Subject: Gluing conveyor for carton blanks

Hello,

We sell packing equipment from a catalogue to small packers and print finishers. They ask us for a belt conveyor with two hot melt glue guns that lays two lines of glue on flat carton blanks. We expect to build 200 a year.

The blanks are up to 420 mm wide. The belt carries up to 15 kg, spread along it, and its speed must be adjustable up to 25 m/min. The two lines lie 60 to 350 mm apart, and should start and end within 5 mm of where they are set. The nozzles must lift at least 150 mm above the belt for cleaning. Operators change between jobs by hand.

The glue runs at 180 °C. We need 4 litres of it on board, ready within an hour of switching on, and 3 kg an hour in use. Surfaces that people touch should stay under 60 °C. One press of a stop button must halt the belt, shut the guns and let off the glue pressure.

The conveyor goes into a gap 1.85 m long and 0.8 m wide between packing tables, with its belt level with their tops at 630 mm. Beside the gap is a firm bench, 705 mm high, with a free area 400 mm wide and 600 mm deep that you may use. Two people carry everything in, so no single lift may exceed 60 kg. On site there is a 230 V, 16 A socket and dry air at 0.4 to 0.6 MPa.

We are a machining and sheet metal shop. We have no stamping presses or moulding machines, and two fitters build each machine with hand tools and a small workshop press.

Regards

**Design reasoning**

**What the line asks for**

Four load cases follow from the brief: 150 N of blanks on the belt, a hand pushing a guide with 50 N, glue under pressure at 180 °C, and the weight of the guns with their hoses. The socket caps everything electrical at 16 A, and the gap caps the conveyor's width at 800 mm.

**Two units, not one**

A melter on the conveyor's frame saves hoses. But the conveyor is already 690 mm wide with its guide rods pulled out, and a 280 mm melter beside it makes 970 mm. Together they weigh about 80 kg, too much for one lift. So the melter is bolted to the bench, and two heated hoses, 1.5 m long, feed the guns.

**A flat belt under the nozzles**

A roller bed runs easily, but thin card dips between rollers just where the nozzle height matters. A slider bed of 2 mm galvanised steel on four cross members keeps it flat. Friction is affordable: 0.3 × (150 N of blanks + 19 N of belt) = 51 N.

The 500 mm belt runs on 50 mm rollers, crowned by 0.8 mm on the diameter to centre it. Two M8 screws move the idler axle through 28 mm, to tension and track the belt. The belt has a laced joint, so it changes without opening the frame.

**A drive that fits the gap**

A gearmotor pointing outwards reaches 525 mm from the belt's middle; with 345 mm on the other side that is 870 mm. It therefore hangs under the bed and drives up through a toothed belt. At 1,350 rpm, through 10:1 and 30:24 teeth, the roller turns at 169 rpm, or π × 0.052 × 169 = 27.6 m/min. The 120 W motor gives 5.5 N m there, so 5.5 / 0.026 = 212 N of pull against the 51 N needed, before bearing and belt losses.

**Settings by hand**

Guides, guns and sensors slide on round bars in slit aluminium clamps, each closed by socket screws. The guides carry polyethylene strips, so card slides on plastic. A 50 N push at a guide's end puts at most 71 N on one 12 mm post: 71 × 65 / 170 = 27 MPa, against a yield of about 200.

Each gun could have a stand of its own, with its own height. I put both on one 10 mm crossbar between two uprights: one height setting serves both nozzles, at the price that they cannot differ. With both guns in the middle, at about 15 N each with half a hose, the bar sags at most 30 × 524³ / (48 × 193,000 × 481) = 1 mm. A nut jammed in each upright's slot stops the bridge at the top.

A second bar carries one sensor per gun, 246 mm before the nozzles, and rises with them. The control board counts the motor's speed pulses over that distance.

**Guns that shut by themselves**

Air lifts a 17 mm piston and its 2 mm needle by 0.6 mm, and a spring shuts it. The spring gives 59 N shut; glue at 77 bar pushes back with at most 3.14 mm² × 7.7 MPa = 24 N. Open, the spring gives 69 N, and air at the site's lowest 0.4 MPa gives 224 mm² × 0.4 = 90 N. That leaves 21 N for seal drag. Two lip seals with a weep hole between them keep glue out of the air. A laminate spacer slows the body's heat on its way to the clamp.

**Melting 4 litres on one socket**

The tank is sand cast in A356, with a thick floor, three ribs standing in the glue and a 400 W cartridge under each. A welded box would need the ribs and heater seats added as separate pieces. The casting asks for 2° of draft and machined faces.

About 9 kg of metal and 4 kg of glue need (9 × 0.9 + 4 × 2.2) × 160 = 2,700 kJ, or 38 minutes at 1,200 W without losses. Melting 3 kg an hour takes about 290 W. With hoses (500 W), guns (340 W) and the motor's 1 A, the total is about 2.3 kW, or 10 A.

**Pumping, and letting go**

A gear pump needs a bypass whenever the guns are shut. An air-driven piston pump simply stalls and holds its pressure. A 50 mm air piston drives a 14 mm rod and a 20 mm plunger, with ball valves that make both strokes deliver. At 0.6 MPa it stalls at 77 bar on the down stroke (1,963 × 0.6 / 153) and 67 bar on the up stroke.

The barrel hangs in the glue and a pipe leads back down through the tank, so neither needs a heater. Spacers 48 mm long hold the air cylinder off the hot pump head.

A spring-loaded ball returns glue to the tank: 59 N on 6.2 mm² is about 95 bar. The stop button drops the contactor and the valves' 24 V, and cuts the speed controller's run input. The belt stops, the needles close, the pump's air vents, and a discharge valve held shut by air opens into the tank.

**Made in 200s**

Rails, legs and guides are sawn from extruded profile. The melter's housing is laser-cut and folded. Clamps and pressure blocks are milled, and pump parts turned. None of this needs a stamping press or a mould in the shop; the profiles and the tank's casting come from outside. Motor, belts, bearings, hoses, heaters, solenoid valves, seals and switchgear are bought. Roller hubs, bearings and clinch parts go in with the workshop press, screws with hand tools.

**Wires, air and hoses**

Gun heater and temperature probe wires run inside the hoses to two keyed 12-pole sockets; gun valves and card sensors use a smaller 8-pole one, so no mains plug fits it. The control board, relays and the pump's air valves sit in the front cabinet, ahead of a bulkhead lined with aerogel blanket.

**Assembly and service**

Fitters join one rail, the cross members and the bed, add both rollers, then close with the second rail. Drive, stand, guides and bridge follow. In the melter, the tank goes on the base first, then walls, deck, pump, cabinet and pump cover. The glue filter unscrews from the rear, the nozzles from below, and the pump lifts out once its cover is off.

**Check against the brief**

The model that follows still lacks the insulating covers and other changes called for here. It cannot be released without them, nor without the buyer's answer on the hoses' space.

- Blanks to 420 mm: met; the guides open to 473 mm. They close only to about 399 mm, so narrower blanks follow one guide.
- 15 kg at 25 m/min: met by calculation, 27.6 m/min.
- Lines 60 to 350 mm apart: to be tested. The bar allows 32 to 403 mm, but covers, hoses and air tube must also find room with the guns close together.
- Line ends within 5 mm: to be tested. An estimated 10 ms opening time is 4.6 mm of belt, which the control can lead.
- Nozzle lift 150 mm: met, 224 mm.
- Job changes by hand: one 4 mm key frees guides, guns, sensors and bridge, but this stays open until the gun clamps are cool enough.
- 4 litres: met, about 4.7 to the rim.
- Ready in an hour, and 3 kg an hour: to be tested; the power suffices.
- Surfaces under 60 °C: missed at the guns and at the melter's glue outlets, which are bare and near glue temperature. Both need removable insulating covers, which leave the guns' clamps, weep holes, air vents and nozzle tips free, and take in the rear panel around the outlets, as the manifold almost touches it. Their thickness is to be worked out, as lines 60 mm apart leave 28 mm between the guns; the clamps miss too: 4 mm of laminate passes about 0.3 × 588 / 4 = 44 mW/K, as much as a clamp's surface sheds, and the two steel screws through it pass about twice that, so they settle above 100 °C and need thicker spacers, insulating washers under the screw heads, and insulating caps. On the rest of the melter, to be tested: with 4 W/m²K through 10 mm of felt and 10 off the sheet, the sheet would reach 20 + 160 × 4 / 14 = 66 °C, and the air gap inside the felt might not do the rest. The walls, and the tank's top under the deck, therefore carry 10 mm of aerogel blanket, at about 2.4 W/m²K, which gives 20 + 160 × 2.4 / 12.4 = 51 °C, or 30 + 150 × 2.4 / 12.4 = 59 °C in a room at 30 °C. The lid has only 15 mm of felt: 30 + 150 × 2.7 / 12.7 = 62 °C in that room, so it must take the blanket too. The side mats reach down beside the manifold, but end 6 mm above its underside and 10 mm short of its rear, so the sheet there is to be measured too. Beside the pump head the blanket is glued to the head, as on the cover it would catch the air cylinder when the cover is lifted off.
- Stop: to be tested. The circuit does all three. So that the belt doesn't rely on one contactor, the button's second contact cuts the speed controller's run input directly, and the belt stops even if the contactor welds.
- Gap: met, 1.65 m by 0.69 m. Belt height: 627 mm, and the feet raise it to 630.
- Bench: met by the melter with its hose ends, about 350 by 530 mm. Missed by the hoses, which arch above the bench to about 1.05 m behind the melter's front. They can hardly bend tighter, so the buyer must be asked whether that space can stay clear.
- Lifts: about 54 and 26 kg, estimated, to be weighed.
- Socket: met, about 10 A. Air: to be tested at 0.4 MPa, where only 21 N is left to overcome the drag of each gun's seals.

Weak spots: the relief valve shifts 2.7 bar for each 0.1 mm of seat depth, against parts rated at 100 bar, so each must be set on test by shims under its spring; the model lacks these and the deeper seat that they need, as shims only raise the pressure. The left hose bends close to its permitted radius, which is to be worked out for every gun position. A gun tilted rear-down brings its hose against the sensor before it reaches 30°, so the clamp needs a stop.

design.py (build123d, millimetres) builds the pieces and their assembly, and ends with product, the parts list, where each made piece names the folder of its shop programs. Its other words: bodies: what moves as one, the first standing still; joins: how the copies of a body hold; joints: a tree, each at 0 in the pose drawn; stops: copies that meet at the end of a range; couples: gears, screws, belts and cables; springs: their two ends; cables: drawn only; order: each copy with the way it comes from, and how far; show: about six seconds of the product at work; stands: false if it is held, hung or bolted down; mounted: what a wall, door or bench holds; carries: the load of its use; yearly: how many are made in a year; spec: the ratings, loads, sizes and flows of such a product; turn: leaves its place by turning; drives: what moves each axis; tools: tool points with their payload. Part 1 of 5:

FILE: design.py
"""Inline two-gun hot melt dispenser: belt conveyor, gun bridge and a melter with a piston pump."""
import math
from collections import defaultdict
from contextlib import contextmanager
from typing import NamedTuple

from build123d import *


X, Y, Z = Vector(1, 0, 0), Vector(0, 1, 0), Vector(0, 0, 1)
SIDES = (-1, 1)
ON_FLOOR = (Align.CENTER, Align.CENTER, Align.MIN)


class Bore(NamedTuple):
    """A hole from the face at `at`. Its depth is that of the full diameter."""
    at: tuple
    way: Vector
    d: float
    depth: float
    flat: bool = False  # flat floor in place of the drill's point
    fit: bool = False  # H7, reamed or bored
    mouth: float = 0  # diameter of the countersink or lead-in
    thread: tuple = ()  # major diameter, pitch, depth; as deep as the hole if it runs through
    cone: float = 45  # angle of the mouth to the axis


class Step(NamedTuple):
    """One diameter of a turned piece, up to the height `to`."""
    d: float
    to: float
    pitch: float = 0
    sides: int = 0  # 6 or 4: d is across the flats
    lead: float = 0.5  # chamfer, if it is the first or the last step
    ramp: float = 0  # diameter at the upper end, from which a seal rides up


# ---------------------------------------------------------------- standards
M3, M4, M5, M6, M8 = (3, 0.5), (4, 0.7), (5, 0.8), (6, 1), (8, 1.25)
M8_FINE, M10_FINE, M12_FINE, M14_FINE, M20_FINE, M26_FINE = ((d, 1) for d in (8, 10, 12, 14, 20, 26))
M12_PLUG, M14, M16, M20, M22, M24, M26, M28 = ((d, 1.5) for d in (12, 14, 16, 20, 22, 24, 26, 28))
G18, G14 = (9.73, 0.907), (13.16, 1.337)  # ISO 228 G1/8 and G1/4 air ports
JIC6 = (14.29, 1.411)  # 9/16-18 UNF, SAE J514 size 6 hose ends
NOZZLE_THREAD = (9.53, 1.058)  # 3/8-24 UNF
BOSS_MOUTH, BOSS_CONE, BOSS_SINK, BOSS_THREAD, BOSS_DEEP = 15.7, 12, 2.5, 14.3, 18  # SAE J1926-1 size 6 port
SEAL_CONE, RAMP_CONE = 30, 15  # lead-ins for seals, in bores and on rods
CLEAR = {3: 3.4, 4: 4.5, 5: 5.5, 6: 6.6, 8: 9}
CLINCH_HOLE, CLINCH_HOLE_M5, STUD_HOLE, PANEL_HOLE = 5.4, 6.4, 5, 22.4  # M4 and M5 clinch nuts; M5 clinch stud; IEC 60947 22 mm panel devices
SLOT_MOUTH, SLOT_LIP, SLOT_WIDE, SLOT_SHOULDER, SLOT_DEEP, SLOT_FLOOR = 8.2, 2.2, 16.4, 5.2, 9, 8.8  # slot 8, series 30
BEARING_BORE, BEARING_D, BEARING_W, BEARING_SEAT, JOURNAL = 15, 35, 11, 34.98, 15.01  # 6202 with C3 clearance, seat N7, journal m5
BEARING_LAND, BALL_PITCH, BALL_D, BALL_PLAY = 21.5, 25, 6, 0.05
SLIDE_PLAY, END_FLOAT, PIN_D, LUG_T = 0.05, 0.5, 3, 1
LOCK_WASHERS = {4: (7, 4.3, 0.5), 5: (9, 5.3, 0.6), 6: (10, 6.4, 0.7)}  # ribbed, no wider than the heads: outside, bore, thickness


def tapped(at, way, thread, depth, drilled=None, flat=False):
    d, pitch = thread
    return Bore(at, way, round(d - pitch + 0.01, 1), drilled or depth + 3 * pitch, flat, thread=(d, pitch, depth))


def tapped_through(at, way, thread, thickness):
    return tapped(at, way, thread, thickness, thickness)


def reamed(at, way, d, depth, lead=0.3):
    return Bore(at, way, d, depth, True, True, d + 2 * lead if lead else 0)


def eased(hole, lead=0.3):
    """With a lead-in for a seal."""
    return hole._replace(mouth=hole.d + 2 * lead, cone=SEAL_CONE)


def boss_port(at, way):
    """The fitting's O-ring lies in the cone in front of the thread."""
    throat = BOSS_MOUTH - 2 * BOSS_SINK * math.tan(math.radians(BOSS_CONE))
    thread = tapped(tuple(Vector(at) + way * BOSS_SINK), way, JIC6, BOSS_THREAD - BOSS_SINK, BOSS_DEEP - BOSS_SINK, True)
    return [Bore(at, way, throat, BOSS_SINK, True, mouth=BOSS_MOUTH, cone=BOSS_CONE), thread._replace(mouth=throat)]


def corners(a, b):
    return [(i * a, j * b) for i in SIDES for j in SIDES]


def seated(ball, hole):
    """Height of a ball's centre over the edge that it lies on."""
    return math.sqrt(ball ** 2 - hole ** 2) / 2


# ---------------------------------------------------------------- conveyor
BELT_W, BELT_T = 500, 2
RAIL_X, RAIL_Z, RAIL_W, RAIL_H, RAIL_L = 270, 600, 35, 60, 1620
RAIL_IN, RAIL_OUT = RAIL_X - RAIL_W / 2, RAIL_X + RAIL_W / 2
RAIL_TOP, RAIL_UNDER = RAIL_Z + RAIL_H / 2, RAIL_Z - RAIL_H / 2
RAIL_SLOT, RAIL_PORT, AXLE_WAY, AXLE_WAY_DEEP = 15, 16, 15.5, 26
END_T, END_PLAY = 5, 0.4  # the play allows for the tolerance of the plate
ROLLER_D, ROLLER_WALL, HUB_SPIGOT, HUB_FLANGE = 50, 2, 30, 4
ROLLER_END_D, CROWN_L, HUB_SEAT, HUB_PRESS = 49.2, 100, 46.4, 0.05  # the crown centres the belt
HUB_L, ROLLER_L = HUB_SPIGOT + HUB_FLANGE, BELT_W - 2 * HUB_FLANGE
IDLER_Y, DRIVE_Y = 35, 1575
BELT_TOP = RAIL_Z + ROLLER_D / 2 + BELT_T
AXLE_D, AXLE_L = 14.98, 2 * RAIL_X + 16  # a slide fit in the inner rings
BED_T, BED_Y0, BED_L, BED_SCREW_X = 2, 60, 1490, 200
CROSS_W, CROSS_H, CROSS_L = 20, ROLLER_D - 2 * BED_T, 2 * RAIL_IN
CROSS_Y = (105, 575, 1045, 1515)
PROFILE, PROFILE_PORT = 30, 6.8
LEG_Y = (520, 1280)
LEG_Z, TIE_Z = 50, 101
LEG_L, TIE_L, SPINE_L = RAIL_UNDER - LEG_Z, 2 * RAIL_X - PROFILE, LEG_Y[1] - LEG_Y[0] - PROFILE
BRACKET, BRACKET_W, BRACKET_T, BRACKET_HOLE = 35, 28, 4, 21
FOOT_D = 43

RAIL_HOLES = [*(tapped((0, s * RAIL_PORT, z), way, M5, 13) for s in SIDES for z, way in ((0, Z), (RAIL_L, -Z))),
              *(Bore((RAIL_W / 2, 0, y - END_T), -X, CLEAR[8], 11) for y in CROSS_Y),
              Bore((RAIL_W / 2, 0, DRIVE_Y - END_T), -X, 24, RAIL_W + 1)]
CROSS_HOLES = [tapped((0, 0, 0), Z, M8, 18), tapped((0, 0, CROSS_L), -Z, M8, 18)]
LEG_HOLES = [tapped((0, 0, 0), Z, M8, 35)]
AXLE_HOLES = [tapped_through((BEARING_BORE / 2, 0, AXLE_L / 2 + s * RAIL_X), -X, M8, BEARING_BORE) for s in SIDES]
BED_HOLES = [Bore((s * BED_SCREW_X, y - BED_Y0, BED_T), -Z, 4, 3, mouth=6.72) for y in CROSS_Y for s in SIDES]
IDLER_HUB = [Step(HUB_SEAT + HUB_PRESS, HUB_SPIGOT, lead=1), Step(ROLLER_END_D, HUB_L)]
IDLER_HUB_HOLES = [reamed((0, 0, HUB_L), -Z, BEARING_SEAT, BEARING_W, 0.5), Bore((0, 0, HUB_L), -Z, 30, HUB_L + 1, True)]
AXLE_SPACER = [Step(21, RAIL_IN - BELT_W / 2 - END_FLOAT, lead=0.3)]
AXLE_SPACER_HOLES = [Bore((0, 0, 0), Z, 15.5, 4)]
TAKE_UP_SLEEVE = [Step(10, END_T + END_PLAY, lead=0.2)]  # nipped between the screw's nuts, it turns in the end plate
TAKE_UP_SLEEVE_HOLES = [Bore((0, 0, 0), Z, 8.1, END_T + 1)]
HUB_NECK = HUB_L + RAIL_OUT - BELT_W / 2
PLAIN_HUB = [*IDLER_HUB, Step(20, HUB_NECK - END_FLOAT), Step(JOURNAL, HUB_NECK + 12, lead=1)]
KEYED_HUB = [*IDLER_HUB, Step(20, HUB_NECK), Step(JOURNAL, HUB_NECK + 39, lead=1)]

# Belt drive
PLATE_T, PLATE_W, PLATE_SCREW, PLATE_SINK, MOTOR_PLATE_DROP = 15, 100, 36, 6.5, 156
PULLEY_GAP, TOOTH_PITCH, MOTOR_TEETH, ROLLER_TEETH = 120, 5, 30, 24  # HTD 375-5M-15
PULLEY_AT, PULLEY_W, TIMING_W, TIMING_T = 17, 21, 15, 1.7
KEY_W, KEY_L, KEY_DEEP = 5, 18, 3  # DIN 6885 A
KEY_AT = PULLEY_AT + PULLEY_W / 2
MOTOR_FLANGE, MOTOR_BOLT, MOTOR_OFFSET, MOTOR_ADJUST = 90, 36.8, 18, 6  # 90 mm gearhead, bolts on a circle of 104
MOTOR_DROP = PULLEY_GAP - MOTOR_OFFSET
GUARD_DEEP, GUARD_SCREWS, FRAME_EARTH = 43, (-30, -110), (-32, -43)
PLATE_FIXING = [h for x, y in corners(PLATE_SCREW, RAIL_SLOT)
                for h in (Bore((x, y, PLATE_T), -Z, 11, PLATE_SINK, True), Bore((x, y, PLATE_T), -Z, CLEAR[6], PLATE_T + 0.5))]
BEARING_PLATE_HOLES = [reamed((0, 0, 0), Z, BEARING_SEAT, BEARING_W, 0.5), Bore((0, 0, 0), Z, 30, PLATE_T + 0.5, True), *PLATE_FIXING]
MOTOR_PLATE_HOLES = [*BEARING_PLATE_HOLES, Bore((0, -PULLEY_GAP, 0), Z, 42, PLATE_T + 0.5, True), tapped((*FRAME_EARTH, 0), Z, M5, 8.5),
                     *(tapped((s * PLATE_W / 2, y, PLATE_T / 2), X * -s, M4, 9) for s in SIDES for y in GUARD_SCREWS)]
MOTOR_SLOTS = [(x, y - MOTOR_DROP) for x, y in corners(MOTOR_BOLT, MOTOR_BOLT)]
GEARHEAD_L = 73
STOP_Y, STOP_BOX_H, SPEED_BOX_Y, SPEED_BOX_W, SPEED_BOX_H, BOX_DEEP = 1125, 68, 1325, 60, 100, 50


# ---------------------------------------------------------------- guides and bridge
class Stand(NamedTuple):
    """A slit shaft support: flange along y on z = 0, bore along x."""
    bore: float
    thick: float
    flange: float
    column: float
    centre: float
    top: float
    screw: int
    screw_y: float
    pinches: tuple  # heights of the screws across the slit


STAND_FOOT, SLIT, PINCH = 6, 1.5, 6  # PINCH: from a cross clamp's end to its screw
POST_BASE = Stand(12, 16, 48, 20, 14, 31, 5, 17, (25,))
BAR_HOLDER = Stand(10, 16, 48, 18, 16, 35, 5, 17, (29,))
GUN_CLAMP = Stand(10, 14, 42, 18, 20, 55, 4, 15, (31, 49))


def stand_holes(s):
    return [reamed((s.thick / 2, 0, s.centre), -X, s.bore, s.thick + 1),
            *(Bore((0, i * s.screw_y, 0), Z, CLEAR[s.screw], STAND_FOOT + 1) for i in SIDES),
            *(Bore((0, -s.column / 2, z), Y, CLEAR[5], s.column / 2, True) for z in s.pinches),
            *(tapped_through((0, SLIT / 2, z), Y, M5, (s.column - SLIT) / 2) for z in s.pinches)]


GUIDE_Z, GUIDE_L, GUIDE_W, GUIDE_H, STRIP_T = 651, 1200, 14, 20, 4
DOVETAIL_DEEP, DOVETAIL_NECK, DOVETAIL_WIDE = 2.8, 12, 15
STRIP_PIN_Z = GUIDE_L - 20
CHANNEL_HOLES = [Bore((GUIDE_W - DOVETAIL_DEEP, 0, STRIP_PIN_Z), -X, PIN_D, 4)]
STRIP_HOLES = [Bore((GUIDE_W + STRIP_T, 0, STRIP_PIN_Z), -X, PIN_D, 8)]
GUIDE_BACK, GUIDE_Y0 = {-1: 227, 1: 237}, {-1: 160, 1: 195}  # as set by hand, left and right
FLARE, FLARE_L, LEAD_IN_PROUD, LEAD_IN_TAIL, LEAD_IN_SCREWS = 12, 80, 0.3, 50, (15, 40)
FLARE_Y = max(GUIDE_Y0.values()) + GUIDE_L + 15  # both flares start level
POST_Y = {-1: (332, 1230), 1: (505, 1230)}
POST_X, POST_L = RAIL_OUT + POST_BASE.centre, 90
ROD_D, ROD_L, ROD_THREAD, WASHER_T = 10, 88, 9, 1.6
POST = [Step(POST_BASE.bore - SLIDE_PLAY, POST_L, lead=1)]
GUIDE_ROD = [Step(6, ROD_THREAD - 2, 1, lead=0.7), Step(4.5, ROD_THREAD), Step(ROD_D - SLIDE_PLAY, ROD_THREAD + ROD_L, lead=1)]
CLAMP_BAR, CLAMP_L, CLAMP_OFFSET = 18, 54, 14
CROSS_CLAMP_HOLES = [reamed((0, -CLAMP_OFFSET / 2, CLAMP_BAR / 2), -Z, POST_BASE.bore, CLAMP_BAR + 1),
                     reamed((CLAMP_BAR / 2, CLAMP_OFFSET / 2, 0), -X, ROD_D, CLAMP_BAR + 1)]
CLAMP_SCREWS = [((CLAMP_BAR / 2, PINCH - CLAMP_L / 2, 0), -X), ((0, CLAMP_L / 2 - PINCH, CLAMP_BAR / 2), -Z)]
CROSS_CLAMP_HOLES += [h for at, way in CLAMP_SCREWS
                      for h in (Bore(at, way, CLEAR[5], CLAMP_BAR / 2, True),
                                tapped_through(tuple(Vector(at) + way * (CLAMP_BAR + SLIT) / 2), way, M5, (CLAMP_BAR - SLIT) / 2))]
UPRIGHT_Y, UPRIGHT_L = 830, 345
BAR_Y, BAR_Z, BAR_L, BAR_X0 = UPRIGHT_Y - PROFILE / 2 - BAR_HOLDER.centre, 737, 580, -300
SLOT_BLOCK_L, SLOT_NUT_W = 44, 7.8
BAR_STOP_Z = RAIL_TOP + UPRIGHT_L - 4  # a nut that is jammed in the top of each upright's slot stops the bridge
ARM_BAR, ARM_REACH, ARM_END = 16, 38, 11
SENSOR_ROD_D, SENSOR_ROD_L, SENSOR_REACH, SENSOR_Y = 10, 220, 22, 990
SENSOR_BAR_DROP, HOLDER_W, HOLDER_PINCH, HOLDER_END, SENSOR_L, SENSOR_DROP = 30, 20, 11, 12, 50, 18
ARM_HOLES = [Bore((0, 0, ARM_BAR), -Z, CLEAR[5], ARM_BAR + 0.5), reamed((ARM_REACH, 0, ARM_BAR), -Z, SENSOR_ROD_D, ARM_BAR + 1),
             tapped((ARM_REACH + ARM_END, 0, ARM_BAR / 2), -X, M5, 8.5, 11)]
LINK_HOLES = [reamed((0, 0, HOLDER_W), -Z, SENSOR_ROD_D, HOLDER_W + 1), tapped((-ARM_END, 0, HOLDER_W / 2), X, M5, 8.5, 11),
              reamed((SENSOR_BAR_DROP, ARM_BAR / 2, HOLDER_W / 2), -Y, ROD_D, ARM_BAR + 1),
              tapped((SENSOR_BAR_DROP, 0, HOLDER_W), -Z, M5, 7.5, 10)]
HOLDER_HOLES = [reamed((0, 0, HOLDER_W), -Z, ROD_D, HOLDER_W + 1), tapped_through((SENSOR_REACH, CLAMP_BAR / 2, HOLDER_W / 2), -Y, M12_FINE, CLAMP_BAR),
                Bore((-HOLDER_PINCH, CLAMP_BAR / 2, HOLDER_W / 2), -Y, CLEAR[5], CLAMP_BAR / 2, True),
                tapped_through((-HOLDER_PINCH, -SLIT / 2, HOLDER_W / 2), -Y, M5, (CLAMP_BAR - SLIT) / 2)]
BLANK_W, BLANK_L, BLANK_T, BLANK_Y = 425, 160, 1.5, 1490  # the carton that is glued

# ---------------------------------------------------------------- guns: origin on the crossbar's axis
GUN_X = {-1: -185, 1: 192}
GUN_W, GUN_FRONT, GUN_REAR, GUN_TOP, GUN_UNDER = 32, -22, 70, -24, -72
MODULE, MODULE_H, MODULE_Z, CAP_H = 22, 50, -77, 18
MODULE_Y = GUN_FRONT - MODULE / 2
WEEP_Z, MODULE_SCREW_X, CAP_SCREW, VENT_Z = 24.5, 7.5, 8, 10
GLUE_Z, AIR_Z, AIR_RISER_Y, PIPE_Y, INLET_Z = 15, 35, 6.5, 32, -60
NEEDLE_D, NEEDLE_L, NEEDLE_LIFT, GUN_BORE, GUN_BORE_L, GUN_PISTON_H = 2, 64, 0.6, 17, 9, 6
SEAL_D, SEAL_H, SEAL_PLAY, LANTERN_BORE, LANTERN_H = 5, 3, 0.2, 7, 6  # each seal has a pocket of its own
GLUE_POCKET_Z, AIR_POCKET_Z = 18.2, 30  # the pockets' mouths
SPRING_D, SPRING_WIRE, SPRING_FITTED, SPRING_FREE, SPRING_COILS = 9.4, 1.4, 12, 15.6, 4  # 59 N as fitted
BAY_W, BAY_Y, BAY_Z, BAY_R = 26, 48, -47, 4.5  # the wiring bay, open to top and rear
GUN_HEATER_X, GUN_HEATER_Z, GUN_HEATER_L, GUN_SET_Y, GUN_PROBE = 8.5, -42.5, 40, 17, (7, BAY_Y, -33.5)
GUN_EARTH = (-GUN_PROBE[0], *GUN_PROBE[1:])
GUN_COVER_Y, GUN_GLAND_Y, GUN_GLAND_H, GUN_COVER_SCREWS = 26, 58, 22, [(s * 12, PIPE_Y) for s in SIDES]
NIPPLE_L, NIPPLE_IN, VALVE_H, COIL_H = 90, 7, 20, 28
FITTING_H, FITTING_ARM, TUBE_IN, Y_PITCH = 11, 15.5, 8, 13
ELBOW_NECK, ELBOW_ARM, ELBOW_WAIST, ELBOW_STUD, HOSE_END_L, HOSE_D, GUN_LEAN, OUTLET_LEAN = 16, 24, 3.5, 12, 80, 40, -5, -30
HOSE_SOCKET_D, SIGNAL_SOCKET_D, GUN_SOCKET_D, GUN_SOCKET_L = 22, 16, 12, 18  # no plug fits another kind's socket
SOCKET_NOSE, PLUG_COLLAR, RING_FOOT, RING_TOP = 12, 15, 4, 20  # from the panel's face
GUN_LEAD_D, LEAD_GRIP = 6, 12
HEAT_SPACER_T = -GUN_TOP - GUN_CLAMP.centre
HEAT_SPACER_HOLES = [Bore((0, s * GUN_CLAMP.screw_y, HEAT_SPACER_T), -Z, CLEAR[4], HEAT_SPACER_T + 1) for s in SIDES]
GUN_BODY_HOLES = [
    *(h for z, deep in ((GLUE_Z, 45), (AIR_Z, PIPE_Y - GUN_FRONT - 1))
      for h in (Bore((0, GUN_FRONT, MODULE_Z + z), Y, 11, 1.6, True), Bore((0, GUN_FRONT, MODULE_Z + z), Y, 7, deep))),
    *(tapped((s * MODULE_SCREW_X, GUN_FRONT, MODULE_Z + WEEP_Z), Y, M3, 9) for s in SIDES),
    *(tapped((0, s * GUN_CLAMP.screw_y, GUN_TOP), -Z, M4, 8) for s in SIDES),
    tapped((0, PIPE_Y, GUN_TOP), -Z, G18, 9, flat=True), Bore((0, PIPE_Y, GUN_TOP), -Z, 5, 18),
    *boss_port((0, GUN_REAR, INLET_Z), -Y), Bore((0, GUN_REAR, INLET_Z), -Y, 7, 50),
    *(tapped((s * GUN_HEATER_X, GUN_SET_Y, GUN_TOP), -Z, M4, 17, 18.5) for s in SIDES),
    *(tapped((x, y, GUN_TOP), -Z, M3, 6) for x, y in GUN_COVER_SCREWS)]
BAY_HOLES = [*(Bore((s * GUN_HEATER_X, BAY_Y, GUN_HEATER_Z), -Y, 6, GUN_HEATER_L + 1, fit=True) for s in SIDES),
             tapped(GUN_PROBE, -Y, M4, 9.5), tapped(GUN_EARTH, -Y, M5, 8.5)]
SEAT_SCREWS, SEAT_RING_H = corners(CAP_SCREW, CAP_SCREW), 2
MODULE_HOLES = [
    eased(reamed((0, 0, MODULE_H), -Z, GUN_BORE, GUN_BORE_L), 0.4),
    tapped((0, 0, MODULE_H - GUN_BORE_L), -Z, M8_FINE, 6.5, MODULE_H - GUN_BORE_L - AIR_POCKET_Z, True),
    eased(reamed((0, 0, AIR_POCKET_Z), -Z, SEAL_D, SEAL_H + SEAL_PLAY), 0.25), Bore((0, 0, AIR_POCKET_Z), -Z, NEEDLE_D + 0.1, 8.7),
    Bore((0, AIR_RISER_Y, MODULE_H), -Z, 2, MODULE_H - AIR_Z),
    *(tapped((s * CAP_SCREW, s * CAP_SCREW, MODULE_H), -Z, M3, 8) for s in SIDES),
    eased(Bore((0, 0, 0), Z, 9.3, SEAT_RING_H, True)), Bore((0, 0, 0), Z, LANTERN_BORE, GLUE_POCKET_Z, True),
    eased(reamed((0, 0, GLUE_POCKET_Z), Z, SEAL_D, SEAL_H + SEAL_PLAY), 0.25), *(tapped((x, y, 0), Z, M3, 8) for x, y in SEAT_SCREWS),
    Bore((0, MODULE / 2, GLUE_Z), -Y, 3, 10), Bore((0, MODULE / 2, AIR_Z), -Y, 2.5, 5),
    Bore((0, -MODULE / 2, WEEP_Z), Y, 2.5, 10.5),
    *(Bore((s * MODULE_SCREW_X, -MODULE / 2, WEEP_Z), Y, CLEAR[3], MODULE + 0.5) for s in SIDES)]
CAP_HOLES = [Bore((0, 0, 0), Z, 10, SPRING_FITTED - NEEDLE_LIFT, True), tapped((0, -MODULE / 2, VENT_Z), Y, M5, 5.5, 7.5),
             *(Bore((s * CAP_SCREW, s * CAP_SCREW, 0), Z, CLEAR[3], CAP_H + 0.5) for s in SIDES)]
NEEDLE = [Step(NEEDLE_D, NEEDLE_L - 13, lead=0.7), Step(M3[0], NEEDLE_L, M3[1], lead=0.4)]
NEEDLE_FLATS, NEEDLE_FLATS_L = 2, 3  # above the nut, to hold the needle while the piston is locked
GUN_PISTON = [Step(GUN_BORE - 0.1, 2, lead=0.3), Step(14.3, 4), Step(GUN_BORE - 0.1, GUN_PISTON_H, lead=0.3)]
GUN_PISTON_HOLES = [tapped_through((0, 0, 0), Z, M3, GUN_PISTON_H)]
LANTERN = [Step(LANTERN_BORE - 0.1, 1.5, lead=0.2), Step(5.2, LANTERN_H - 1.5), Step(LANTERN_BORE - 0.1, LANTERN_H, lead=0.2)]
LANTERN_HOLES = [Bore((0, 0, 0), Z, 3.2, LANTERN_H + 1), Bore((0, -LANTERN_BORE / 2, LANTERN_H / 2), Y, 2, LANTERN_BORE + 0.5)]
SEAT_NOSE, SEAT_FACE, SEAT_L, SEAT_HOLE, SEAT_BORE, SEAT_BORE_L = 10, 13, 25, 1.2, 4.2, 20.4
SEAT_EDGE = round(SEAT_L - SEAT_BORE_L - (SEAT_BORE - SEAT_HOLE) / 2 / math.tan(math.radians(59)), 2)  # lapped with its needle
SEAT = [Step(8.2, 3.5), Step(NOZZLE_THREAD[0], 8, NOZZLE_THREAD[1]), Step(8, SEAT_NOSE), Step(MODULE, SEAT_FACE, sides=4), Step(LANTERN_BORE - 0.1, SEAT_L)]
SEAT_HOLES = [Bore((0, 0, SEAT_L), -Z, SEAT_BORE, SEAT_BORE_L), Bore((0, 0, 0), Z, SEAT_HOLE, SEAT_EDGE + 1),
              *(Bore((x, y, SEAT_FACE), -Z, CLEAR[3], SEAT_FACE - SEAT_NOSE + 0.5) for x, y in SEAT_SCREWS)]
NOZZLE_L, NOZZLE_BORE_L = 12.5, 8.5  # the floor of its bore seals on the seat's nose
NOZZLE = [Step(4, 2, lead=1.2), Step(12, NOZZLE_L, sides=6)]
NOZZLE_HOLES = [tapped((0, 0, NOZZLE_L), -Z, NOZZLE_THREAD, 6.8, NOZZLE_BORE_L, True), Bore((0, 0, NOZZLE_L), -Z, SEAT_HOLE, NOZZLE_L - 1.5),
                Bore((0, 0, 0), Z, 0.4, 1.5)]
NOZZLE_TIP = MODULE_Z - SEAT_FACE + NOZZLE_BORE_L - NOZZLE_L

# ---------------------------------------------------------------- melter: origin on the bench, under the middle of its front
MELTER = Pos(-582, 375, 705)
SHEET, BEND_R, HEAVY_SHEET, AIR_BRACKET_T = 1.5, 1.5, 2, 2.5
HALF_W, DEPTH, FLOOR_Z, ROOF_Z, SEAM_Y, EDGE_R = 140, 430, 40, 272, 185, 10
CREASE_Z, SLOPE_Y, EDGE_LIP, STILE, SILL = 85, 65, 14.5, 24, 40
SLOPE = math.degrees(math.atan2(SLOPE_Y, ROOF_Z - CREASE_Z))
CABINET = [(SEAM_Y, ROOF_Z), (SLOPE_Y, ROOF_Z), (0, CREASE_Z), (0, FLOOR_Z), (SEAM_Y, FLOOR_Z)]
FRONT = Pos(0, 0, CREASE_Z) * Rot(90 - SLOPE, 0, 0)  # the sloping face: y runs up it, z points out
BASE_T, BASE_HALF = 3, 130
SKID_X, SKID_FLANGE, SKID_Y0, SKID_L, SKID_END, SKID_SCREW = 108, 27, 38, 354, 25, 15
SKID_H = FLOOR_Z - BASE_T
SILL_X, FLOOR_SCREW_X, SILL_END = 112, 122, 29  # a key reaches the floor screws outside the foot rails
CABINET_SCREWS = [(s * FLOOR_SCREW_X, y) for s in SIDES for y in (48, SEAM_Y - SILL_END)]
HOUSING_L, HOUSING_TAB = DEPTH - SEAM_Y, 37
HOUSING_SCREW_Y = (SEAM_Y + SILL_END, DEPTH - SILL_END)
HOUSING_SCREWS = [(s * FLOOR_SCREW_X, y) for s in SIDES for y in HOUSING_SCREW_Y]
WALL_FLANGE, WALL_FLANGE_W, WALL_SCREW, WALL_SCREW_X = 17, 190, 10, 20
WALL_SCREW_Y = (SEAM_Y + WALL_SCREW, DEPTH - WALL_SCREW)
WALL_SCREWS = [(s * WALL_SCREW_X, y) for y in WALL_SCREW_Y for s in SIDES]
DECK_SCREWS = [*((s * SILL_X, y) for s in SIDES for y in HOUSING_SCREW_Y), *((0, y) for y in WALL_SCREW_Y)]
SKID_SCREWS = [(s * (SKID_X - SKID_SCREW), SKID_Y0 + y) for s in SIDES for y in (SKID_END, SKID_L - SKID_END)]
EARTH_AT, CABINET_EARTH, REAR_EARTH, TANK_EARTH = (-68, 85), (100, 75), (-30, 85), (-20, -21)
PANEL_W, PANEL_UP, PANEL_LIP, PANEL_SCREWS = 230, 182, 22, [(s * 106, 168) for s in SIDES]
SCREEN_W, SCREEN_H, SCREEN_UP, SCREEN_DEEP, SCREEN_CUT, SCREEN_SCREW = 138, 86, 92, 30, (132, 80), 45
TOP_VENTS = dict(x_spacing=15, y_spacing=8, x_count=9, y_count=10)
TOP_VENT_AT, VENT_L, VENT_W = (-42, 125), 11, 3
LAMP_AT, GAUGE_AT, SWITCH_AT, GLAND_AT = (100, 105), (92, 244), (40, 82), (132, 66)
SIDE_VENT_AT, AIR_ENTRY, AIR_BRACKET_AT, AIR_SCREW, AIR_REACH = (160, 232), (145, 182), (92, 190), (12, 14), 24
AIR_SCREWS = [(AIR_BRACKET_AT[0] + s * AIR_SCREW[0], AIR_BRACKET_AT[1] + AIR_SCREW[1]) for s in SIDES]
REGULATOR_H, REGULATOR_PORT = 40, (20, -20)
AIR_VALVES = {"Pump valve": (72, 158), "Dump valve": (72, 118)}  # in the cool cabinet, on its right wall
VALVE_T, VALVE_L, VALVE_COIL_L, VALVE_STUD, VALVE_SOCKET_H = 18, 60, 28, 25, 26
VALVE_STUDS = [(y + s * VALVE_STUD, z) for y, z in AIR_VALVES.values() for s in SIDES]
DUCT_Z, DUCT_X = 60, dict(mains=-112, heaters=-88, signals=-55, hose_2=-34, hose_1=-13, probe=8, pilot=29)
PUMP_DUCT = (70, 255)
GROMMETS = [*((x, DUCT_Z) for x in DUCT_X.values()), PUMP_DUCT]
GROMMET_HOLE = 16
REAR_Z, SOCKET_X, SIGNAL_X, MAINS_X, OUTLET_WINDOW = 66, (-12, -48), -81, DUCT_X["mains"], (12, 120)
DECK_Z = ROOF_Z + SHEET
COVER_X, COVER_HALF, COVER_R, COVER_LIP, COVER_SCREW = 80, 48, 6, 10, (31, 11)
COVER_Y0, COVER_Y1, COVER_KNEE, COVER_TOP = 195, 370, 298, 436
COVER = [(COVER_Y1, DECK_Z), (COVER_Y1, COVER_KNEE), (358, COVER_TOP), (230, COVER_TOP), (COVER_Y0, COVER_KNEE), (COVER_Y0, DECK_Z)]
COVER_JOINT = (344, COVER_TOP)
COVER_VENTS, COVER_VENT_AT, COVER_VENT_L = dict(x_spacing=21, y_spacing=6.5, x_count=4, y_count=21), (298, 357), 15
ANGLE_W, ANGLE_FOOT, ANGLE_H = 76, 13, 19
NECK_AT, NECK_W, NECK_L, NECK_WALL, NECK_TOP = (-25, 325), 100, 140, 3, 270
LID_PLAY, LID_H, HANDLE_PITCH, HANDLE_H = 1.5, 9, 64, 31
LID_MAT_T, LID_SPACER_D, LID_Z = 15, 8, DECK_Z + LID_H - SHEET  # its rim rests on the deck, clear of the hot neck

# Tank and manifold
TANK_Y, TANK_Z, TANK_H, TANK_W, TANK_L, TANK_WALL, TANK_R = 307, 86, 158, 220, 180, 7, 20
TANK_FLOOR, TANK_RISE, SUMP_X, RIM_W, RIM_H, TANK_DRAFT = 20, 10, 40, 15, 14, 2
FIN_X, FIN_Y, FIN_TOP, FIN_L, FIN_T = -28, (-42, 0, 42), 62, 110, 11
HEATER_D, HEATER_L, HEATER_Z, HEATER_X, HEATER_SCREW_X = 12, 90, 12, -112, -70
RIM_SCREWS = [(x, s * 97) for x in (-98, 35, 98) for s in SIDES]
PILLARS = [(-72, -68), (-72, 68), (72, -68), (22, 68)]
PILLAR_D, PILLAR_WALL, PILLAR_L = 16, 4, TANK_Z - FLOOR_Z
PROBE_AT, CUTOUT_AT = (0, -21), (-45, -21)
TOP_T, TOP_Z = 8, TANK_Z + TANK_H
NECK_H = NECK_TOP - TOP_Z - TOP_T
PUMP_Y, PIPE_OFFSET = 275, 50
FEED = (COVER_X, PUMP_Y + PIPE_OFFSET - TANK_Y)  # where the pipe passes the tank's floor
MANIFOLD_W, MANIFOLD_H, MANIFOLD_FRONT, MANIFOLD_REAR = 80, 40, -25, 103
MANIFOLD_SCREWS = [(s * 22, y) for s in SIDES for y in (-16, 40)]
RETURN_X, OUTLET_X, GALLERY_Y, FILTER_DEEP, RELIEF_DEEP, RELIEF_HOLE, CHECK_BALL, STUD_L = -22, 29, 70, 79, 28.5, 2.8, 8, 10
PLUG_THREAD_L, PLUG_HEAD, PLUG_RING = 12, 3, 1.5  # DIN 908 M12x1.5 on a DIN 7603 sealing ring
PLUG_L, PLUG_OUT = PLUG_THREAD_L - PLUG_RING, PLUG_HEAD + PLUG_RING  # in the port, and proud of it
DISCHARGE_Y, DISCHARGE_DEEP, DISCHARGE_HOLE, DISCHARGE_L, DRAIN_ARM, DRAIN_L = 21, 26, 3, 38, 15, 38
RETURNS = [(RETURN_X, 0), (RETURN_X, DISCHARGE_Y)]  # from the relief valve and the discharge valve up into the tank
SCREEN_BOSS_D, SCREEN_BOSS_H = 37, 3  # centres the strainer
MAT_T, MAT_Z0, MAT_H, MAT_W, SIDE_MAT_L, SIDE_MAT_H = 10, 92, 148, 250, 220, 188  # the side mats reach down beside the manifold, to 6 mm above its underside
TOP_MAT_T, TOP_MAT_W, TOP_MAT_L, FLOOR_MAT_T, FLOOR_MAT_W, FLOOR_MAT_L = 10, 270, 236, 5, 172, 204
TANK_HOLES = [
    *(tapped((x, y, TANK_H), -Z, M5, 9.5, 11) for x, y in RIM_SCREWS),
    *(tapped((x, y, 0), Z, M6, 13, 15) for x, y in (*PILLARS, *((FEED[0] + u, FEED[1] + v) for u, v in MANIFOLD_SCREWS))),
    reamed((*FEED, 0), Z, 14, TANK_FLOOR + 2), *(Bore((FEED[0] + u, FEED[1] + v, 0), Z, 6, TANK_FLOOR + 2) for u, v in RETURNS),
    *(tapped((*at, 0), Z, M4, 9.5) for at in (PROBE_AT, CUTOUT_AT)), tapped((*TANK_EARTH, 0), Z, M5, 8.5),
    *(tapped((HEATER_SCREW_X, y, 0), Z, M4, 8, 10) for y in FIN_Y),
    *(reamed((HEATER_X - 1, y, HEATER_Z), X, HEATER_D, HEATER_L + 2, 0) for y in FIN_Y)]
TANK_LEAD_IN = [Bore((*FEED, TANK_FLOOR), -Z, 13.5, 3, mouth=16.5)]  # for the pipe's O-ring
PORT_Z = -MANIFOLD_H / 2
MANIFOLD_HOLES = [
    Bore((0, 0, 0), -Z, 19, 1.6, True), Bore((0, 0, 0), -Z, 8, 22),
    *(h for at in RETURNS for h in (Bore((*at, 0), -Z, 11, 1.6, True), Bore((*at, 0), -Z, 6, 18))),
    tapped((0, MANIFOLD_REAR, PORT_Z), -Y, M20, 15, FILTER_DEEP, True), Bore((0, MANIFOLD_REAR, PORT_Z), -Y, 13.5, MANIFOLD_REAR - 1),
    *(h for s in SIDES for h in (*boss_port((s * OUTLET_X, MANIFOLD_REAR, PORT_Z), -Y),
                                 Bore((s * OUTLET_X, MANIFOLD_REAR, PORT_Z), -Y, 8, MANIFOLD_REAR - GALLERY_Y))),
    tapped((-MANIFOLD_W / 2, GALLERY_Y, PORT_Z), X, M12_PLUG, 12.5, 72),
    tapped((-MANIFOLD_W / 2, 0, PORT_Z), X, M12_PLUG, 12.5, RELIEF_DEEP, True),
    tapped((MANIFOLD_W / 2, 0, PORT_Z), -X, M12_PLUG, 12.5, flat=True), Bore((MANIFOLD_W / 2, 0, PORT_Z), -X, 7, MANIFOLD_W - RELIEF_DEEP - 3),
    Bore((-MANIFOLD_W / 2, 0, PORT_Z), X, RELIEF_HOLE, RELIEF_DEEP + 2.5),
    tapped((-MANIFOLD_W / 2, DISCHARGE_Y, PORT_Z), X, M12_PLUG, 12.5, DISCHARGE_DEEP, True),
    Bore((-MANIFOLD_W / 2, DISCHARGE_Y, PORT_Z), X, DISCHARGE_HOLE, DISCHARGE_DEEP + 8),
    *(h for x, y in MANIFOLD_SCREWS for h in (Bore((x, y, -MANIFOLD_H), Z, 11, 6.5, True), Bore((x, y, -MANIFOLD_H), Z, CLEAR[6], MANIFOLD_H + 0.5)))]

# Pump: origin on its axis, under the pump head
PUMP = Pos(COVER_X, PUMP_Y, TOP_Z + TOP_T)
STROKE, AIR_BORE, PUMP_BORE, PUMP_ROD_D, LIP_D, LIP_H = 30, 50, 20, 14, 22, 6
HEAD_W, HEAD_H, HEAD_FRONT, HEAD_REAR, HEAD_SINK, HEAD_WAY_Z = 70, 40, -50, 73, 7.5, 14
HEAD_MAT_L, HEAD_MAT_H = 120, 18  # on the part of the head that stands above the deck
GLAND_IN, GLAND_THREAD_L, RING_GROOVE, FLATS_L, FLATS_DROP = 13, 10, 3, 14, 20
HEAD_SCREWS = corners(27, 42)
TIE_RODS, SPACER_D, SPACER_BORE, SPACER_L = corners(24, 24), 12, 7, 48
SPACER = [Step(SPACER_D, SPACER_L)]
BRACKET_Y, BRACKET_Z, BRACKET_FOOT, BRACKET_H, STROKE_SWITCH_Z = 48, HEAD_H + HEAT_SPACER_T, 15, 44, (12, 36)
BRACKET_SCREWS = [(s * GUN_CLAMP.screw_y, BRACKET_Y + BRACKET_FOOT) for s in SIDES]
STROKE_SWITCH_L = 42
SWITCH_HOLES = [Bore((0, 0, z), Y, 8.3, HEAVY_SHEET + 0.5) for z in STROKE_SWITCH_Z]
HEAD_HOLES = [
    *(h for y, groove, thread in ((0, 27, M26), (PIPE_OFFSET, 14.5, M14))
      for h in (eased(Bore((0, y, 0), Z, groove, RING_GROOVE, True)), tapped((0, y, RING_GROOVE), Z, thread, 9.5, 15, True))),
    Bore((0, 0, 0), Z, 14.5, 24), tapped((0, 0, HEAD_H), -Z, M26_FINE, 8.5, GLAND_THREAD_L, True),
    eased(reamed((0, 0, HEAD_H - GLAND_THREAD_L), -Z, LIP_D, GLAND_IN - GLAND_THREAD_L + LIP_H + SEAL_PLAY), 0.4),
    tapped((0, HEAD_REAR, HEAD_WAY_Z), -Y, M12_PLUG, 12.5, 15, True), Bore((0, HEAD_REAR, HEAD_WAY_Z), -Y, 8, HEAD_REAR - 10),
    *(h for x, y in HEAD_SCREWS for h in (Bore((x, y, HEAD_H), -Z, 10, HEAD_SINK, True), Bore((x, y, HEAD_H), -Z, CLEAR[5], HEAD_H + 0.5))),
    *(tapped((x, y, HEAD_H), -Z, M6, 12) for x, y in TIE_RODS), *(tapped((x, y, HEAD_H), -Z, M4, 11.5) for x, y in BRACKET_SCREWS)]
TOP_HOLES = [tapped_through((COVER_X + x, PUMP_Y - TANK_Y + y, TOP_T), -Z, M5, TOP_T) for x, y in HEAD_SCREWS]
TOP_HOLES += [Bore((x, y, TOP_T), -Z, CLEAR[5], TOP_T + 1) for x, y in RIM_SCREWS]
BARREL_L, BARREL_FLATS, FOOT_FLATS_L = 128, 27, 6.5
BARREL_SPANNER = (BARREL_FLATS, BARREL_L - FLATS_DROP - FLATS_L, BARREL_L - FLATS_DROP)  # across, from, to
BARREL = [Step(30, BARREL_L), Step(24, BARREL_L + RING_GROOVE), Step(26, BARREL_L + 10, 1.5, lead=1)]
BARREL_HOLES = [eased(Bore((0, 0, 0), Z, 25, RING_GROOVE, True)), tapped((0, 0, RING_GROOVE), Z, M24, 10, 16, True),
                eased(reamed((0, 0, RING_GROOVE + 16), Z, PUMP_BORE, BARREL_L - 8), 0.5)]
FOOT_HEAD, FOOT_L, FOOT_SEAT, FOOT_HOLE, FOOT_BALL, BALL_LIFT = 8, 26, 6, 9, 12, 3
FOOT_PIN_Z = round(FOOT_SEAT + seated(FOOT_BALL, FOOT_HOLE) + FOOT_BALL / 2 + BALL_LIFT + 1.5, 1)
FOOT_VALVE = [Step(BARREL[0].d, FOOT_HEAD), Step(22, FOOT_HEAD + RING_GROOVE), Step(24, 18, 1.5), Step(21.5, FOOT_L)]
FOOT_VALVE_HOLES = [Bore((0, 0, FOOT_L), -Z, 15, FOOT_L - FOOT_SEAT, True), Bore((0, 0, 0), Z, FOOT_HOLE, FOOT_SEAT + 1),
                    reamed((11, 0, FOOT_PIN_Z), -X, 3, 23, 0)]
PLUNGER_Z, PLUNGER_L, PLUNGER_LAND, PLUNGER_SEAT, PLUNGER_HOLE, LOCK_PIN_Z, LOCK_PIN_D = -102, 46, 20, 18, 6, 40, 4
PLUNGER = [Step(PUMP_BORE - 0.04, PLUNGER_LAND), Step(17, PLUNGER_L)]
PLUNGER_HOLES = [Bore((0, 0, PLUNGER_L), -Z, 12, PLUNGER_L - PLUNGER_SEAT, True), Bore((0, 0, 0), Z, PLUNGER_HOLE, PLUNGER_SEAT + 1),
                 Bore((8.5, 0, 29), -X, 5, 18), Bore((0, 8.5, LOCK_PIN_Z), -Y, LOCK_PIN_D, 18)]
ROD_NOSE, ROD_SHANK, ROD_STUB, ROD_FLATS, ROD_FLATS_L = 18.4, 166, 6, 7, 5.5
ROD_SHOULDER = ROD_NOSE + ROD_SHANK
# The plunger floats on its pin, so that it follows the barrel and the rod follows the gland
PUMP_ROD = [Step(5, 5), Step(11.5, ROD_NOSE), Step(PUMP_ROD_D - 0.06, ROD_SHOULDER, ramp=12.5),
            Step(8.5, ROD_SHOULDER + 2), Step(10, ROD_SHOULDER + 19, 1), Step(8, ROD_SHOULDER + 19 + ROD_STUB)]
PUMP_ROD_HOLES = [Bore((0, 6, LOCK_PIN_Z - PLUNGER_L + ROD_NOSE), -Y, LOCK_PIN_D + 0.2, 13)]
GLAND = [Step(LIP_D - 0.04, 6, lead=0.3), Step(26, GLAND_IN - 2, 1), Step(24.5, GLAND_IN), Step(30, GLAND_IN + 5, sides=6)]
GLAND_HOLES = [reamed((0, 0, 0), Z, PUMP_ROD_D, GLAND[-1].to + 1)]
COLLAR_Z, COLLAR_H = 49, 8
COLLAR = [Step(30, COLLAR_H)]
COLLAR_HOLES = [reamed((0, 0, 0), Z, PUMP_ROD_D, COLLAR_H + 1), tapped((0, -15, COLLAR_H / 2), Y, M4, 10)]
END_D, END_FLANGE, END_H, AIR_PISTON_H, TUBE_WALL = 80, 16, 22, 12, 2.5
TUBE_L = STROKE + AIR_PISTON_H + 2 * (END_H - END_FLANGE)
CYLINDER_TUBE = [Step(AIR_BORE + 2 * TUBE_WALL, TUBE_L)]
TUBE_MOUTH = AIR_BORE + 1.6  # lead-in for the O-rings
CYLINDER_END = [Step(END_D, END_FLANGE, lead=1), Step(AIR_BORE - 0.1, 17.5), Step(47, 20.15), Step(AIR_BORE - 0.1, END_H)]
PORT_FLAT, BASE_SEAL_DEEP, BUSH_D, BUSH_L = 38.5, 9.5, 16, 10
END_PORT = [tapped((0, PORT_FLAT, END_FLANGE / 2), -Y, G18, 9), Bore((0, PORT_FLAT, END_FLANGE / 2), -Y, 5, 22.5)]  # on a flat, as ISO 1179 asks
END_HOLES = [*(Bore((x, y, 0), Z, CLEAR[6], END_FLANGE + 1) for x, y in TIE_RODS), Bore((0, 17, END_H), -Z, 4, 14)]
CYLINDER_BASE_HOLES = [eased(reamed((0, 0, END_H), -Z, LIP_D - 0.08, BASE_SEAL_DEEP), 0.4), reamed((0, 0, 0), Z, BUSH_D, END_H - BASE_SEAL_DEEP + 1, 0.5)]
CYLINDER_CAP_HOLES = [Bore((0, 0, END_H), -Z, 22, 15, True)]
PISTON_LAND, BAND_SEAT = AIR_BORE - 0.5, AIR_BORE - 3
AIR_PISTON = [Step(PISTON_LAND, 1.5), Step(BAND_SEAT, 4.5), Step(PISTON_LAND, 6.5), Step(45, 10.5), Step(PISTON_LAND, AIR_PISTON_H)]
AIR_PISTON_HOLES = [tapped_through((0, 0, 0), Z, M10_FINE, AIR_PISTON_H), *(Bore((s * 16, 0, AIR_PISTON_H), -Z, 4, 4) for s in SIDES)]  # for a pin spanner
PIPE_L, PIPE_BORE = 164, 8
PIPE_SPANNER = (16, PIPE_L - FLATS_DROP - FLATS_L, PIPE_L - FLATS_DROP)
PIPE = [Step(13.9, 5, lead=1), Step(11, 7.65), Step(13.9, 24), Step(18, PIPE_L), Step(11.3, PIPE_L + RING_GROOVE), Step(14, PIPE_L + 10, 1.5, lead=1)]

# Electrics: x across, y up, z out of the electrical plate
E_STANDOFF, E_W, E_Y0, E_Y1 = 14, 236, 76, 244
E_PLATE = Pos(0, SEAM_Y + SHEET - E_STANDOFF - HEAVY_SHEET, 0) * Rot(90, 0, 0)
E_SCREWS = [(s * 105, y) for s in SIDES for y in (86, 234)]
DIN_Y, DIN_L, DIN_SCREW = 120, 232, 90  # EN 60715 rail, 35 x 7.5
DIN_SCREWS = [(s * DIN_SCREW, DIN_Y) for s in SIDES]
BOARD_W, BOARD_H, BOARD_T, BOARD_Y, BOARD_STANDOFF = 170, 68, 1.6, 208, 10
BOARD_SCREWS = [(x, s * 29) for x in (-80, 0, 80) for s in SIDES]
BOARD_PLUGS = dict(supply=(-67, -25), stop=(-54, -26), hose_2=(-38, -26), hose_1=(-19, -26), probe=(14, -26), relays=(34, -26),
                   signals=(60, -26), screen=(-55, 26), program=(-26, 26), air=(-11, 26), belt=(14, 26), lamp=(30, 26), pump=(58, 26))
DIN_H, DIN_DEEP = 82, 58

DIN_X = dict(terminals=-100, breaker=-67, contactor=-31, supply=5)
RELAY_X = [32 + 18 * k for k in range(5)]


# ================================================================ modelling helpers
def aim(at, way, x=None):
    """A place at `at` whose z points along `way`."""
    return Location(Plane(origin=at, z_dir=way, x_dir=x or (Y if abs(way.X) > 0.9 else X)))


def outline(plane, points):
    with BuildSketch(plane) as sketch:
        with BuildLine():
            Polyline(*points, close=True)
        make_face()
    return sketch.sketch


def block(x0, x1, y0, y1, z0, z1, mode=Mode.ADD):
    with Locations(((x0 + x1) / 2, (y0 + y1) / 2, (z0 + z1) / 2)):
        Box(abs(x1 - x0), abs(y1 - y0), abs(z1 - z0), mode=mode)


def disc(d, z0, z1, at=Location(), mode=Mode.ADD):
    with Locations(at * Pos(0, 0, z0)):
        Cylinder(d / 2, z1 - z0, align=ON_FLOOR, mode=mode)


def hexagon(across, z0, z1, at=Location(), sides=6):
    with BuildSketch(Plane(at).offset(z0)) as sketch:
        RegularPolygon(across / 2, sides, major_radius=False, rotation=45 * (sides == 4))
    extrude(sketch.sketch, z1 - z0)


def spanner_flats(across, z0, z1):
    for s in SIDES:
        block(s * across / 2, s * across, -across, across, z0, z1, Mode.SUBTRACT)


def spin(points, at=Location(), mode=Mode.ADD):
    """Revolves (radius, height) points about the z axis of `at`."""
    plane = Plane(at)
    revolve(outline(Plane(at * Location(Plane.XZ)), points), Axis(plane.origin, plane.z_dir), mode=mode)


def drill(holes):
    for h in holes:
        r, wall = h.d / 2, []
        top = h.thread[0] / 2 if h.thread else r
        wall += [(h.mouth / 2, 0), (top, (h.mouth / 2 - top) / math.tan(math.radians(h.cone)))] if h.mouth else [(top, 0)]
        wall += [(top, h.thread[2]), (r, h.thread[2])] if h.thread else []
        tip = 0 if h.flat else r / math.tan(math.radians(59))
        floor = [(0, h.depth)] if h.thread and h.thread[2] == h.depth else [(r, h.depth), (0, h.depth + tip)]
        shape = dict.fromkeys((round(u, 6), round(v, 6)) for u, v in [(0, 0), *wall, *floor])
        spin([*shape], aim(h.at, h.way) * Rot(0, 0, 30), Mode.SUBTRACT)


def ramp_length(s):
    return (s.d - s.ramp) / 2 / math.tan(math.radians(RAMP_CONE))


def turn(steps):
    """A stepped round along z from 0, chamfered at both ends."""
    points, z = [(0, 0)], 0
    for k, s in enumerate(steps):
        r = s.d / 2 - bool(s.sides)
        points += [(r - s.lead, z), (r, z + s.lead)] if k == 0 else [(r, z)]
        points += [(r, s.to - s.lead), (r - s.lead, s.to)] if k == len(steps) - 1 else [(r, s.to)]
        if s.ramp:
            points[-1:] = [(r, s.to - ramp_length(s)), (s.ramp / 2, s.to)]
        z = s.to
    spin([*dict.fromkeys(points), (0, z)])
    for below, s in zip([0, *(s.to for s in steps)], steps):
        if s.sides:
            hexagon(s.d, below, s.to, sides=s.sides)


def inset(points, by):
    """The open line that runs `by` to the left of the given one."""
    ways = [(Vector(b) - Vector(a)).normalized() for a, b in zip(points, points[1:])]
    moved = [Vector(p) + Z.cross(a + b) * (by / (1 + a.dot(b))) for p, a, b in zip(points, [ways[0], *ways], [*ways, ways[-1]])]
    return [(p.X, p.Y) for p in moved]


def folded(plane, points, t=SHEET, r=BEND_R):
    """Section of a bent sheet that lies to the left of the line through the points."""
    other = inset(points, t)
    with BuildSketch(plane) as sketch:
        with BuildLine():
            Polyline(*points, *reversed(other), close=True)
        make_face()
        for a, b, c, across in zip(points, points[1:], points[2:], other[1:]):
            left = (Vector(b) - Vector(a)).cross(Vector(c) - Vector(b)).Z > 0
            fillet(sketch.vertices().sort_by_distance((*b, 0))[0], r + t * left)
            fillet(sketch.vertices().sort_by_distance((*across, 0))[0], r + t * (not left))
    return sketch.sketch


def wrapper(points, half, radius, reach):
    """A sheet folded along the (y, z) line, with both edges turned in over a large radius.
    The edges are notched at each fold, so that they close to a mitre for welding."""
    inner, gap = radius - SHEET, 0.25  # the weld that fills the mitres is left out
    extrude(folded(Plane.YZ, points), half - radius, both=True)
    for side in SIDES:
        line = [Vector(side * (half - radius), y, z) for y, z in points]
        ways = [(b - a).normalized() for a, b in zip(line, line[1:])]
        mitres = [0, *(math.tan(math.radians(a.get_angle(b) / 2)) for a, b in zip(ways, ways[1:])), 0]
        for a, b, way, m0, m1 in zip(line, line[1:], ways, mitres, mitres[1:]):
            out = way.cross(X)

            def ends(depth, more=gap):
                return a + way * (depth * m0 + more * bool(m0)), b - way * (depth * m1 + more * bool(m1))

            def section(degrees, p, q, over=0):
                ray = out * math.cos(math.radians(degrees)) + X * side * math.sin(math.radians(degrees))
                near, far = (ray * r - out * radius for r in (inner - over, radius + over))
                return Face(Wire.make_polygon([p + near, q + near, q + far, p + far]))

            bend = revolve(section(0, *ends(BEND_R + SHEET, 2 * gap)), Axis(a - out * radius, way * -side), 90, mode=Mode.PRIVATE)
            notched = [section(d, *ends(radius - inner * math.cos(math.radians(d))), 0.5) for d in range(-15, 106, 15)]
            add(bend & loft(notched, mode=Mode.PRIVATE))
            lip = [p + X * side * radius - out * depth for depth, order in ((radius, 1), (reach, -1)) for p in ends(depth)[::order]]
            extrude(Face(Wire.make_polygon(lip)), SHEET, dir=X * -side)


def slots(*places):
    """Cuts T-slots into the open sketch: (x, y, the angle at which each opens)."""
    half = [(1, SLOT_MOUTH), (-SLOT_LIP, SLOT_MOUTH), (-SLOT_LIP, SLOT_WIDE), (-SLOT_SHOULDER, SLOT_WIDE), (-SLOT_DEEP, SLOT_FLOOR)]
    with Locations(*(Pos(x, y) * Rot(0, 0, angle) for x, y, angle in places)):
        Polygon(*((u, v / 2) for u, v in half), *((u, -v / 2) for u, v in reversed(half)), align=None, mode=Mode.SUBTRACT)


def pierce(d, places):
    with Locations(*places):
        Circle(d / 2, mode=Mode.SUBTRACT)


def circles(plane, d, places):
    with BuildSketch(plane) as sketch:
        with Locations(*places):
            Circle(d / 2)
    return sketch.sketch


def turned(steps, holes=(), flats=()):
    with BuildPart() as part:
        turn(steps)
        if flats:
            spanner_flats(*flats)
        drill(holes)
    return part.part


def tube(d, bore, length):
    with BuildPart() as part:
        Cylinder(d / 2, length, align=ON_FLOOR)
        if bore:
            Hole(bore / 2)
    return part.part


# ================================================================ conveyor pieces
def make_side_rail():
    with BuildPart() as part:
        with BuildSketch():
            RectangleRounded(RAIL_W, RAIL_H, 1.5)
            slots((0, RAIL_H / 2, 90), (0, -RAIL_H / 2, -90), *((RAIL_W / 2, s * RAIL_SLOT, 0) for s in SIDES))
            with Locations((AXLE_WAY_DEEP / 2 - RAIL_W / 2, 0)):
                Rectangle(AXLE_WAY_DEEP, AXLE_WAY, mode=Mode.SUBTRACT)
            for s in SIDES:  # hollows
                hollow = [(-15.5, 10), (-5, 10), (-5, 18.5), (-10.2, 23.8), (-10.2, 28), (-15.5, 28)]
                Polygon(*[(u, s * v) for u, v in hollow][::s], align=None, mode=Mode.SUBTRACT)
            pierce(RAIL_HOLES[0].d, [(0, s * RAIL_PORT) for s in SIDES])
        extrude(amount=RAIL_L)
        drill(RAIL_HOLES)
    return part.part


def make_cross_member():
    with BuildPart() as part:
        with BuildSketch():
            RectangleRounded(CROSS_W, CROSS_H, 1)
            slots((0, CROSS_H / 2, 90), (0, -CROSS_H / 2, -90))
            with Locations((0, 9), (0, -9)):
                RectangleRounded(15, 5, 1, mode=Mode.SUBTRACT)
            pierce(PROFILE_PORT, [(0, 0)])
        extrude(amount=CROSS_L)
        drill(CROSS_HOLES)
    return part.part


def profile(length, holes=()):
    with BuildPart() as part:
        with BuildSketch():
            RectangleRounded(PROFILE, PROFILE, 2)
            slots((PROFILE / 2, 0, 0), (0, PROFILE / 2, 90), (-PROFILE / 2, 0, 180), (0, -PROFILE / 2, -90))
            pierce(PROFILE_PORT, [(0, 0)])
            pierce(3.4, corners(11.6, 11.6))
        extrude(amount=length)
        drill(holes)
    return part.part


def make_leg():
    return profile(LEG_L, LEG_HOLES)


def make_tie():
    return profile(TIE_L)


def make_spine():
    return profile(SPINE_L)


def make_upright():
    return profile(UPRIGHT_L)


def make_slider_bed():
    with BuildPart() as part:
        with BuildSketch():
            RectangleRounded(BELT_W, BED_L, 5, align=(Align.CENTER, Align.MIN))
        extrude(amount=BED_T)
        drill(BED_HOLES)
    return part.part


def make_end_plate():
    with BuildPart() as part:
        with BuildSketch():
            RectangleRounded(RAIL_W, RAIL_H, 1.5)
            pierce(CLEAR[5], [(0, s * RAIL_PORT) for s in SIDES])
            pierce(TAKE_UP_SLEEVE[0].d + 0.3, [(0, 0)])
        extrude(amount=END_T)
    return part.part


def make_take_up_sleeve():
    return turned(TAKE_UP_SLEEVE, TAKE_UP_SLEEVE_HOLES)


def make_roller_tube():
    bore, seat = ROLLER_D / 2 - ROLLER_WALL, HUB_SEAT / 2
    half = [(ROLLER_D / 2, CROWN_L), (ROLLER_END_D / 2, 0), (seat, 0), (seat, HUB_SPIGOT + 1), (bore, HUB_SPIGOT + 1)]
    return revolved([*half, *((r, ROLLER_L - z) for r, z in reversed(half))])


def make_idler_hub():
    return turned(IDLER_HUB, IDLER_HUB_HOLES)


def make_axle_spacer():
    return turned(AXLE_SPACER, AXLE_SPACER_HOLES)


def make_idler_axle():
    with BuildPart() as part:
        disc(AXLE_D, 0, AXLE_L)
        drill(AXLE_HOLES)
    return part.part


def make_plain_hub():
    return turned(PLAIN_HUB)


def key_outline(z):
    with BuildSketch(Plane.YZ.offset(BEARING_BORE / 2 - KEY_DEEP)) as sketch:
        with Locations((0, z)):
            SlotOverall(KEY_L, KEY_W, rotation=90)
    return sketch.sketch


def make_keyed_hub():
    with BuildPart() as part:
        turn(KEYED_HUB)
        extrude(key_outline(HUB_NECK + KEY_AT), KEY_W, mode=Mode.SUBTRACT)
    return part.part


def make_bearing_plate():
    with BuildPart() as part:
        Box(PLATE_W, RAIL_H, PLATE_T, align=ON_FLOOR)
        drill(BEARING_PLATE_HOLES)
    return part.part


def make_motor_plate():
    with BuildPart() as part:
        block(-PLATE_W / 2, PLATE_W / 2, -MOTOR_PLATE_DROP, RAIL_H / 2, 0, PLATE_T)
        with BuildSketch():
            with Locations(*MOTOR_SLOTS):
                SlotCenterToCenter(MOTOR_ADJUST, CLEAR[6], rotation=90)
        extrude(amount=PLATE_T, mode=Mode.SUBTRACT)
        drill(MOTOR_PLATE_HOLES)
    return part.part


def pan(half_x, y0, y1, top, deep_x, deep_y):
    """A lid open toward -z, by its outside sizes, with open corners."""
    out = SHEET + BEND_R
    extrude(folded(Plane.XZ.offset(-y1 + out + 1), [(half_x, top - deep_x), (half_x, top), (-half_x, top), (-half_x, top - deep_x)]),
            y1 - y0 - 2 * out - 2, dir=-Y)
    extrude(folded(Plane.YZ, [(y1, top - deep_y), (y1, top), (y0, top), (y0, top - deep_y)]), half_x - out - 1, both=True)
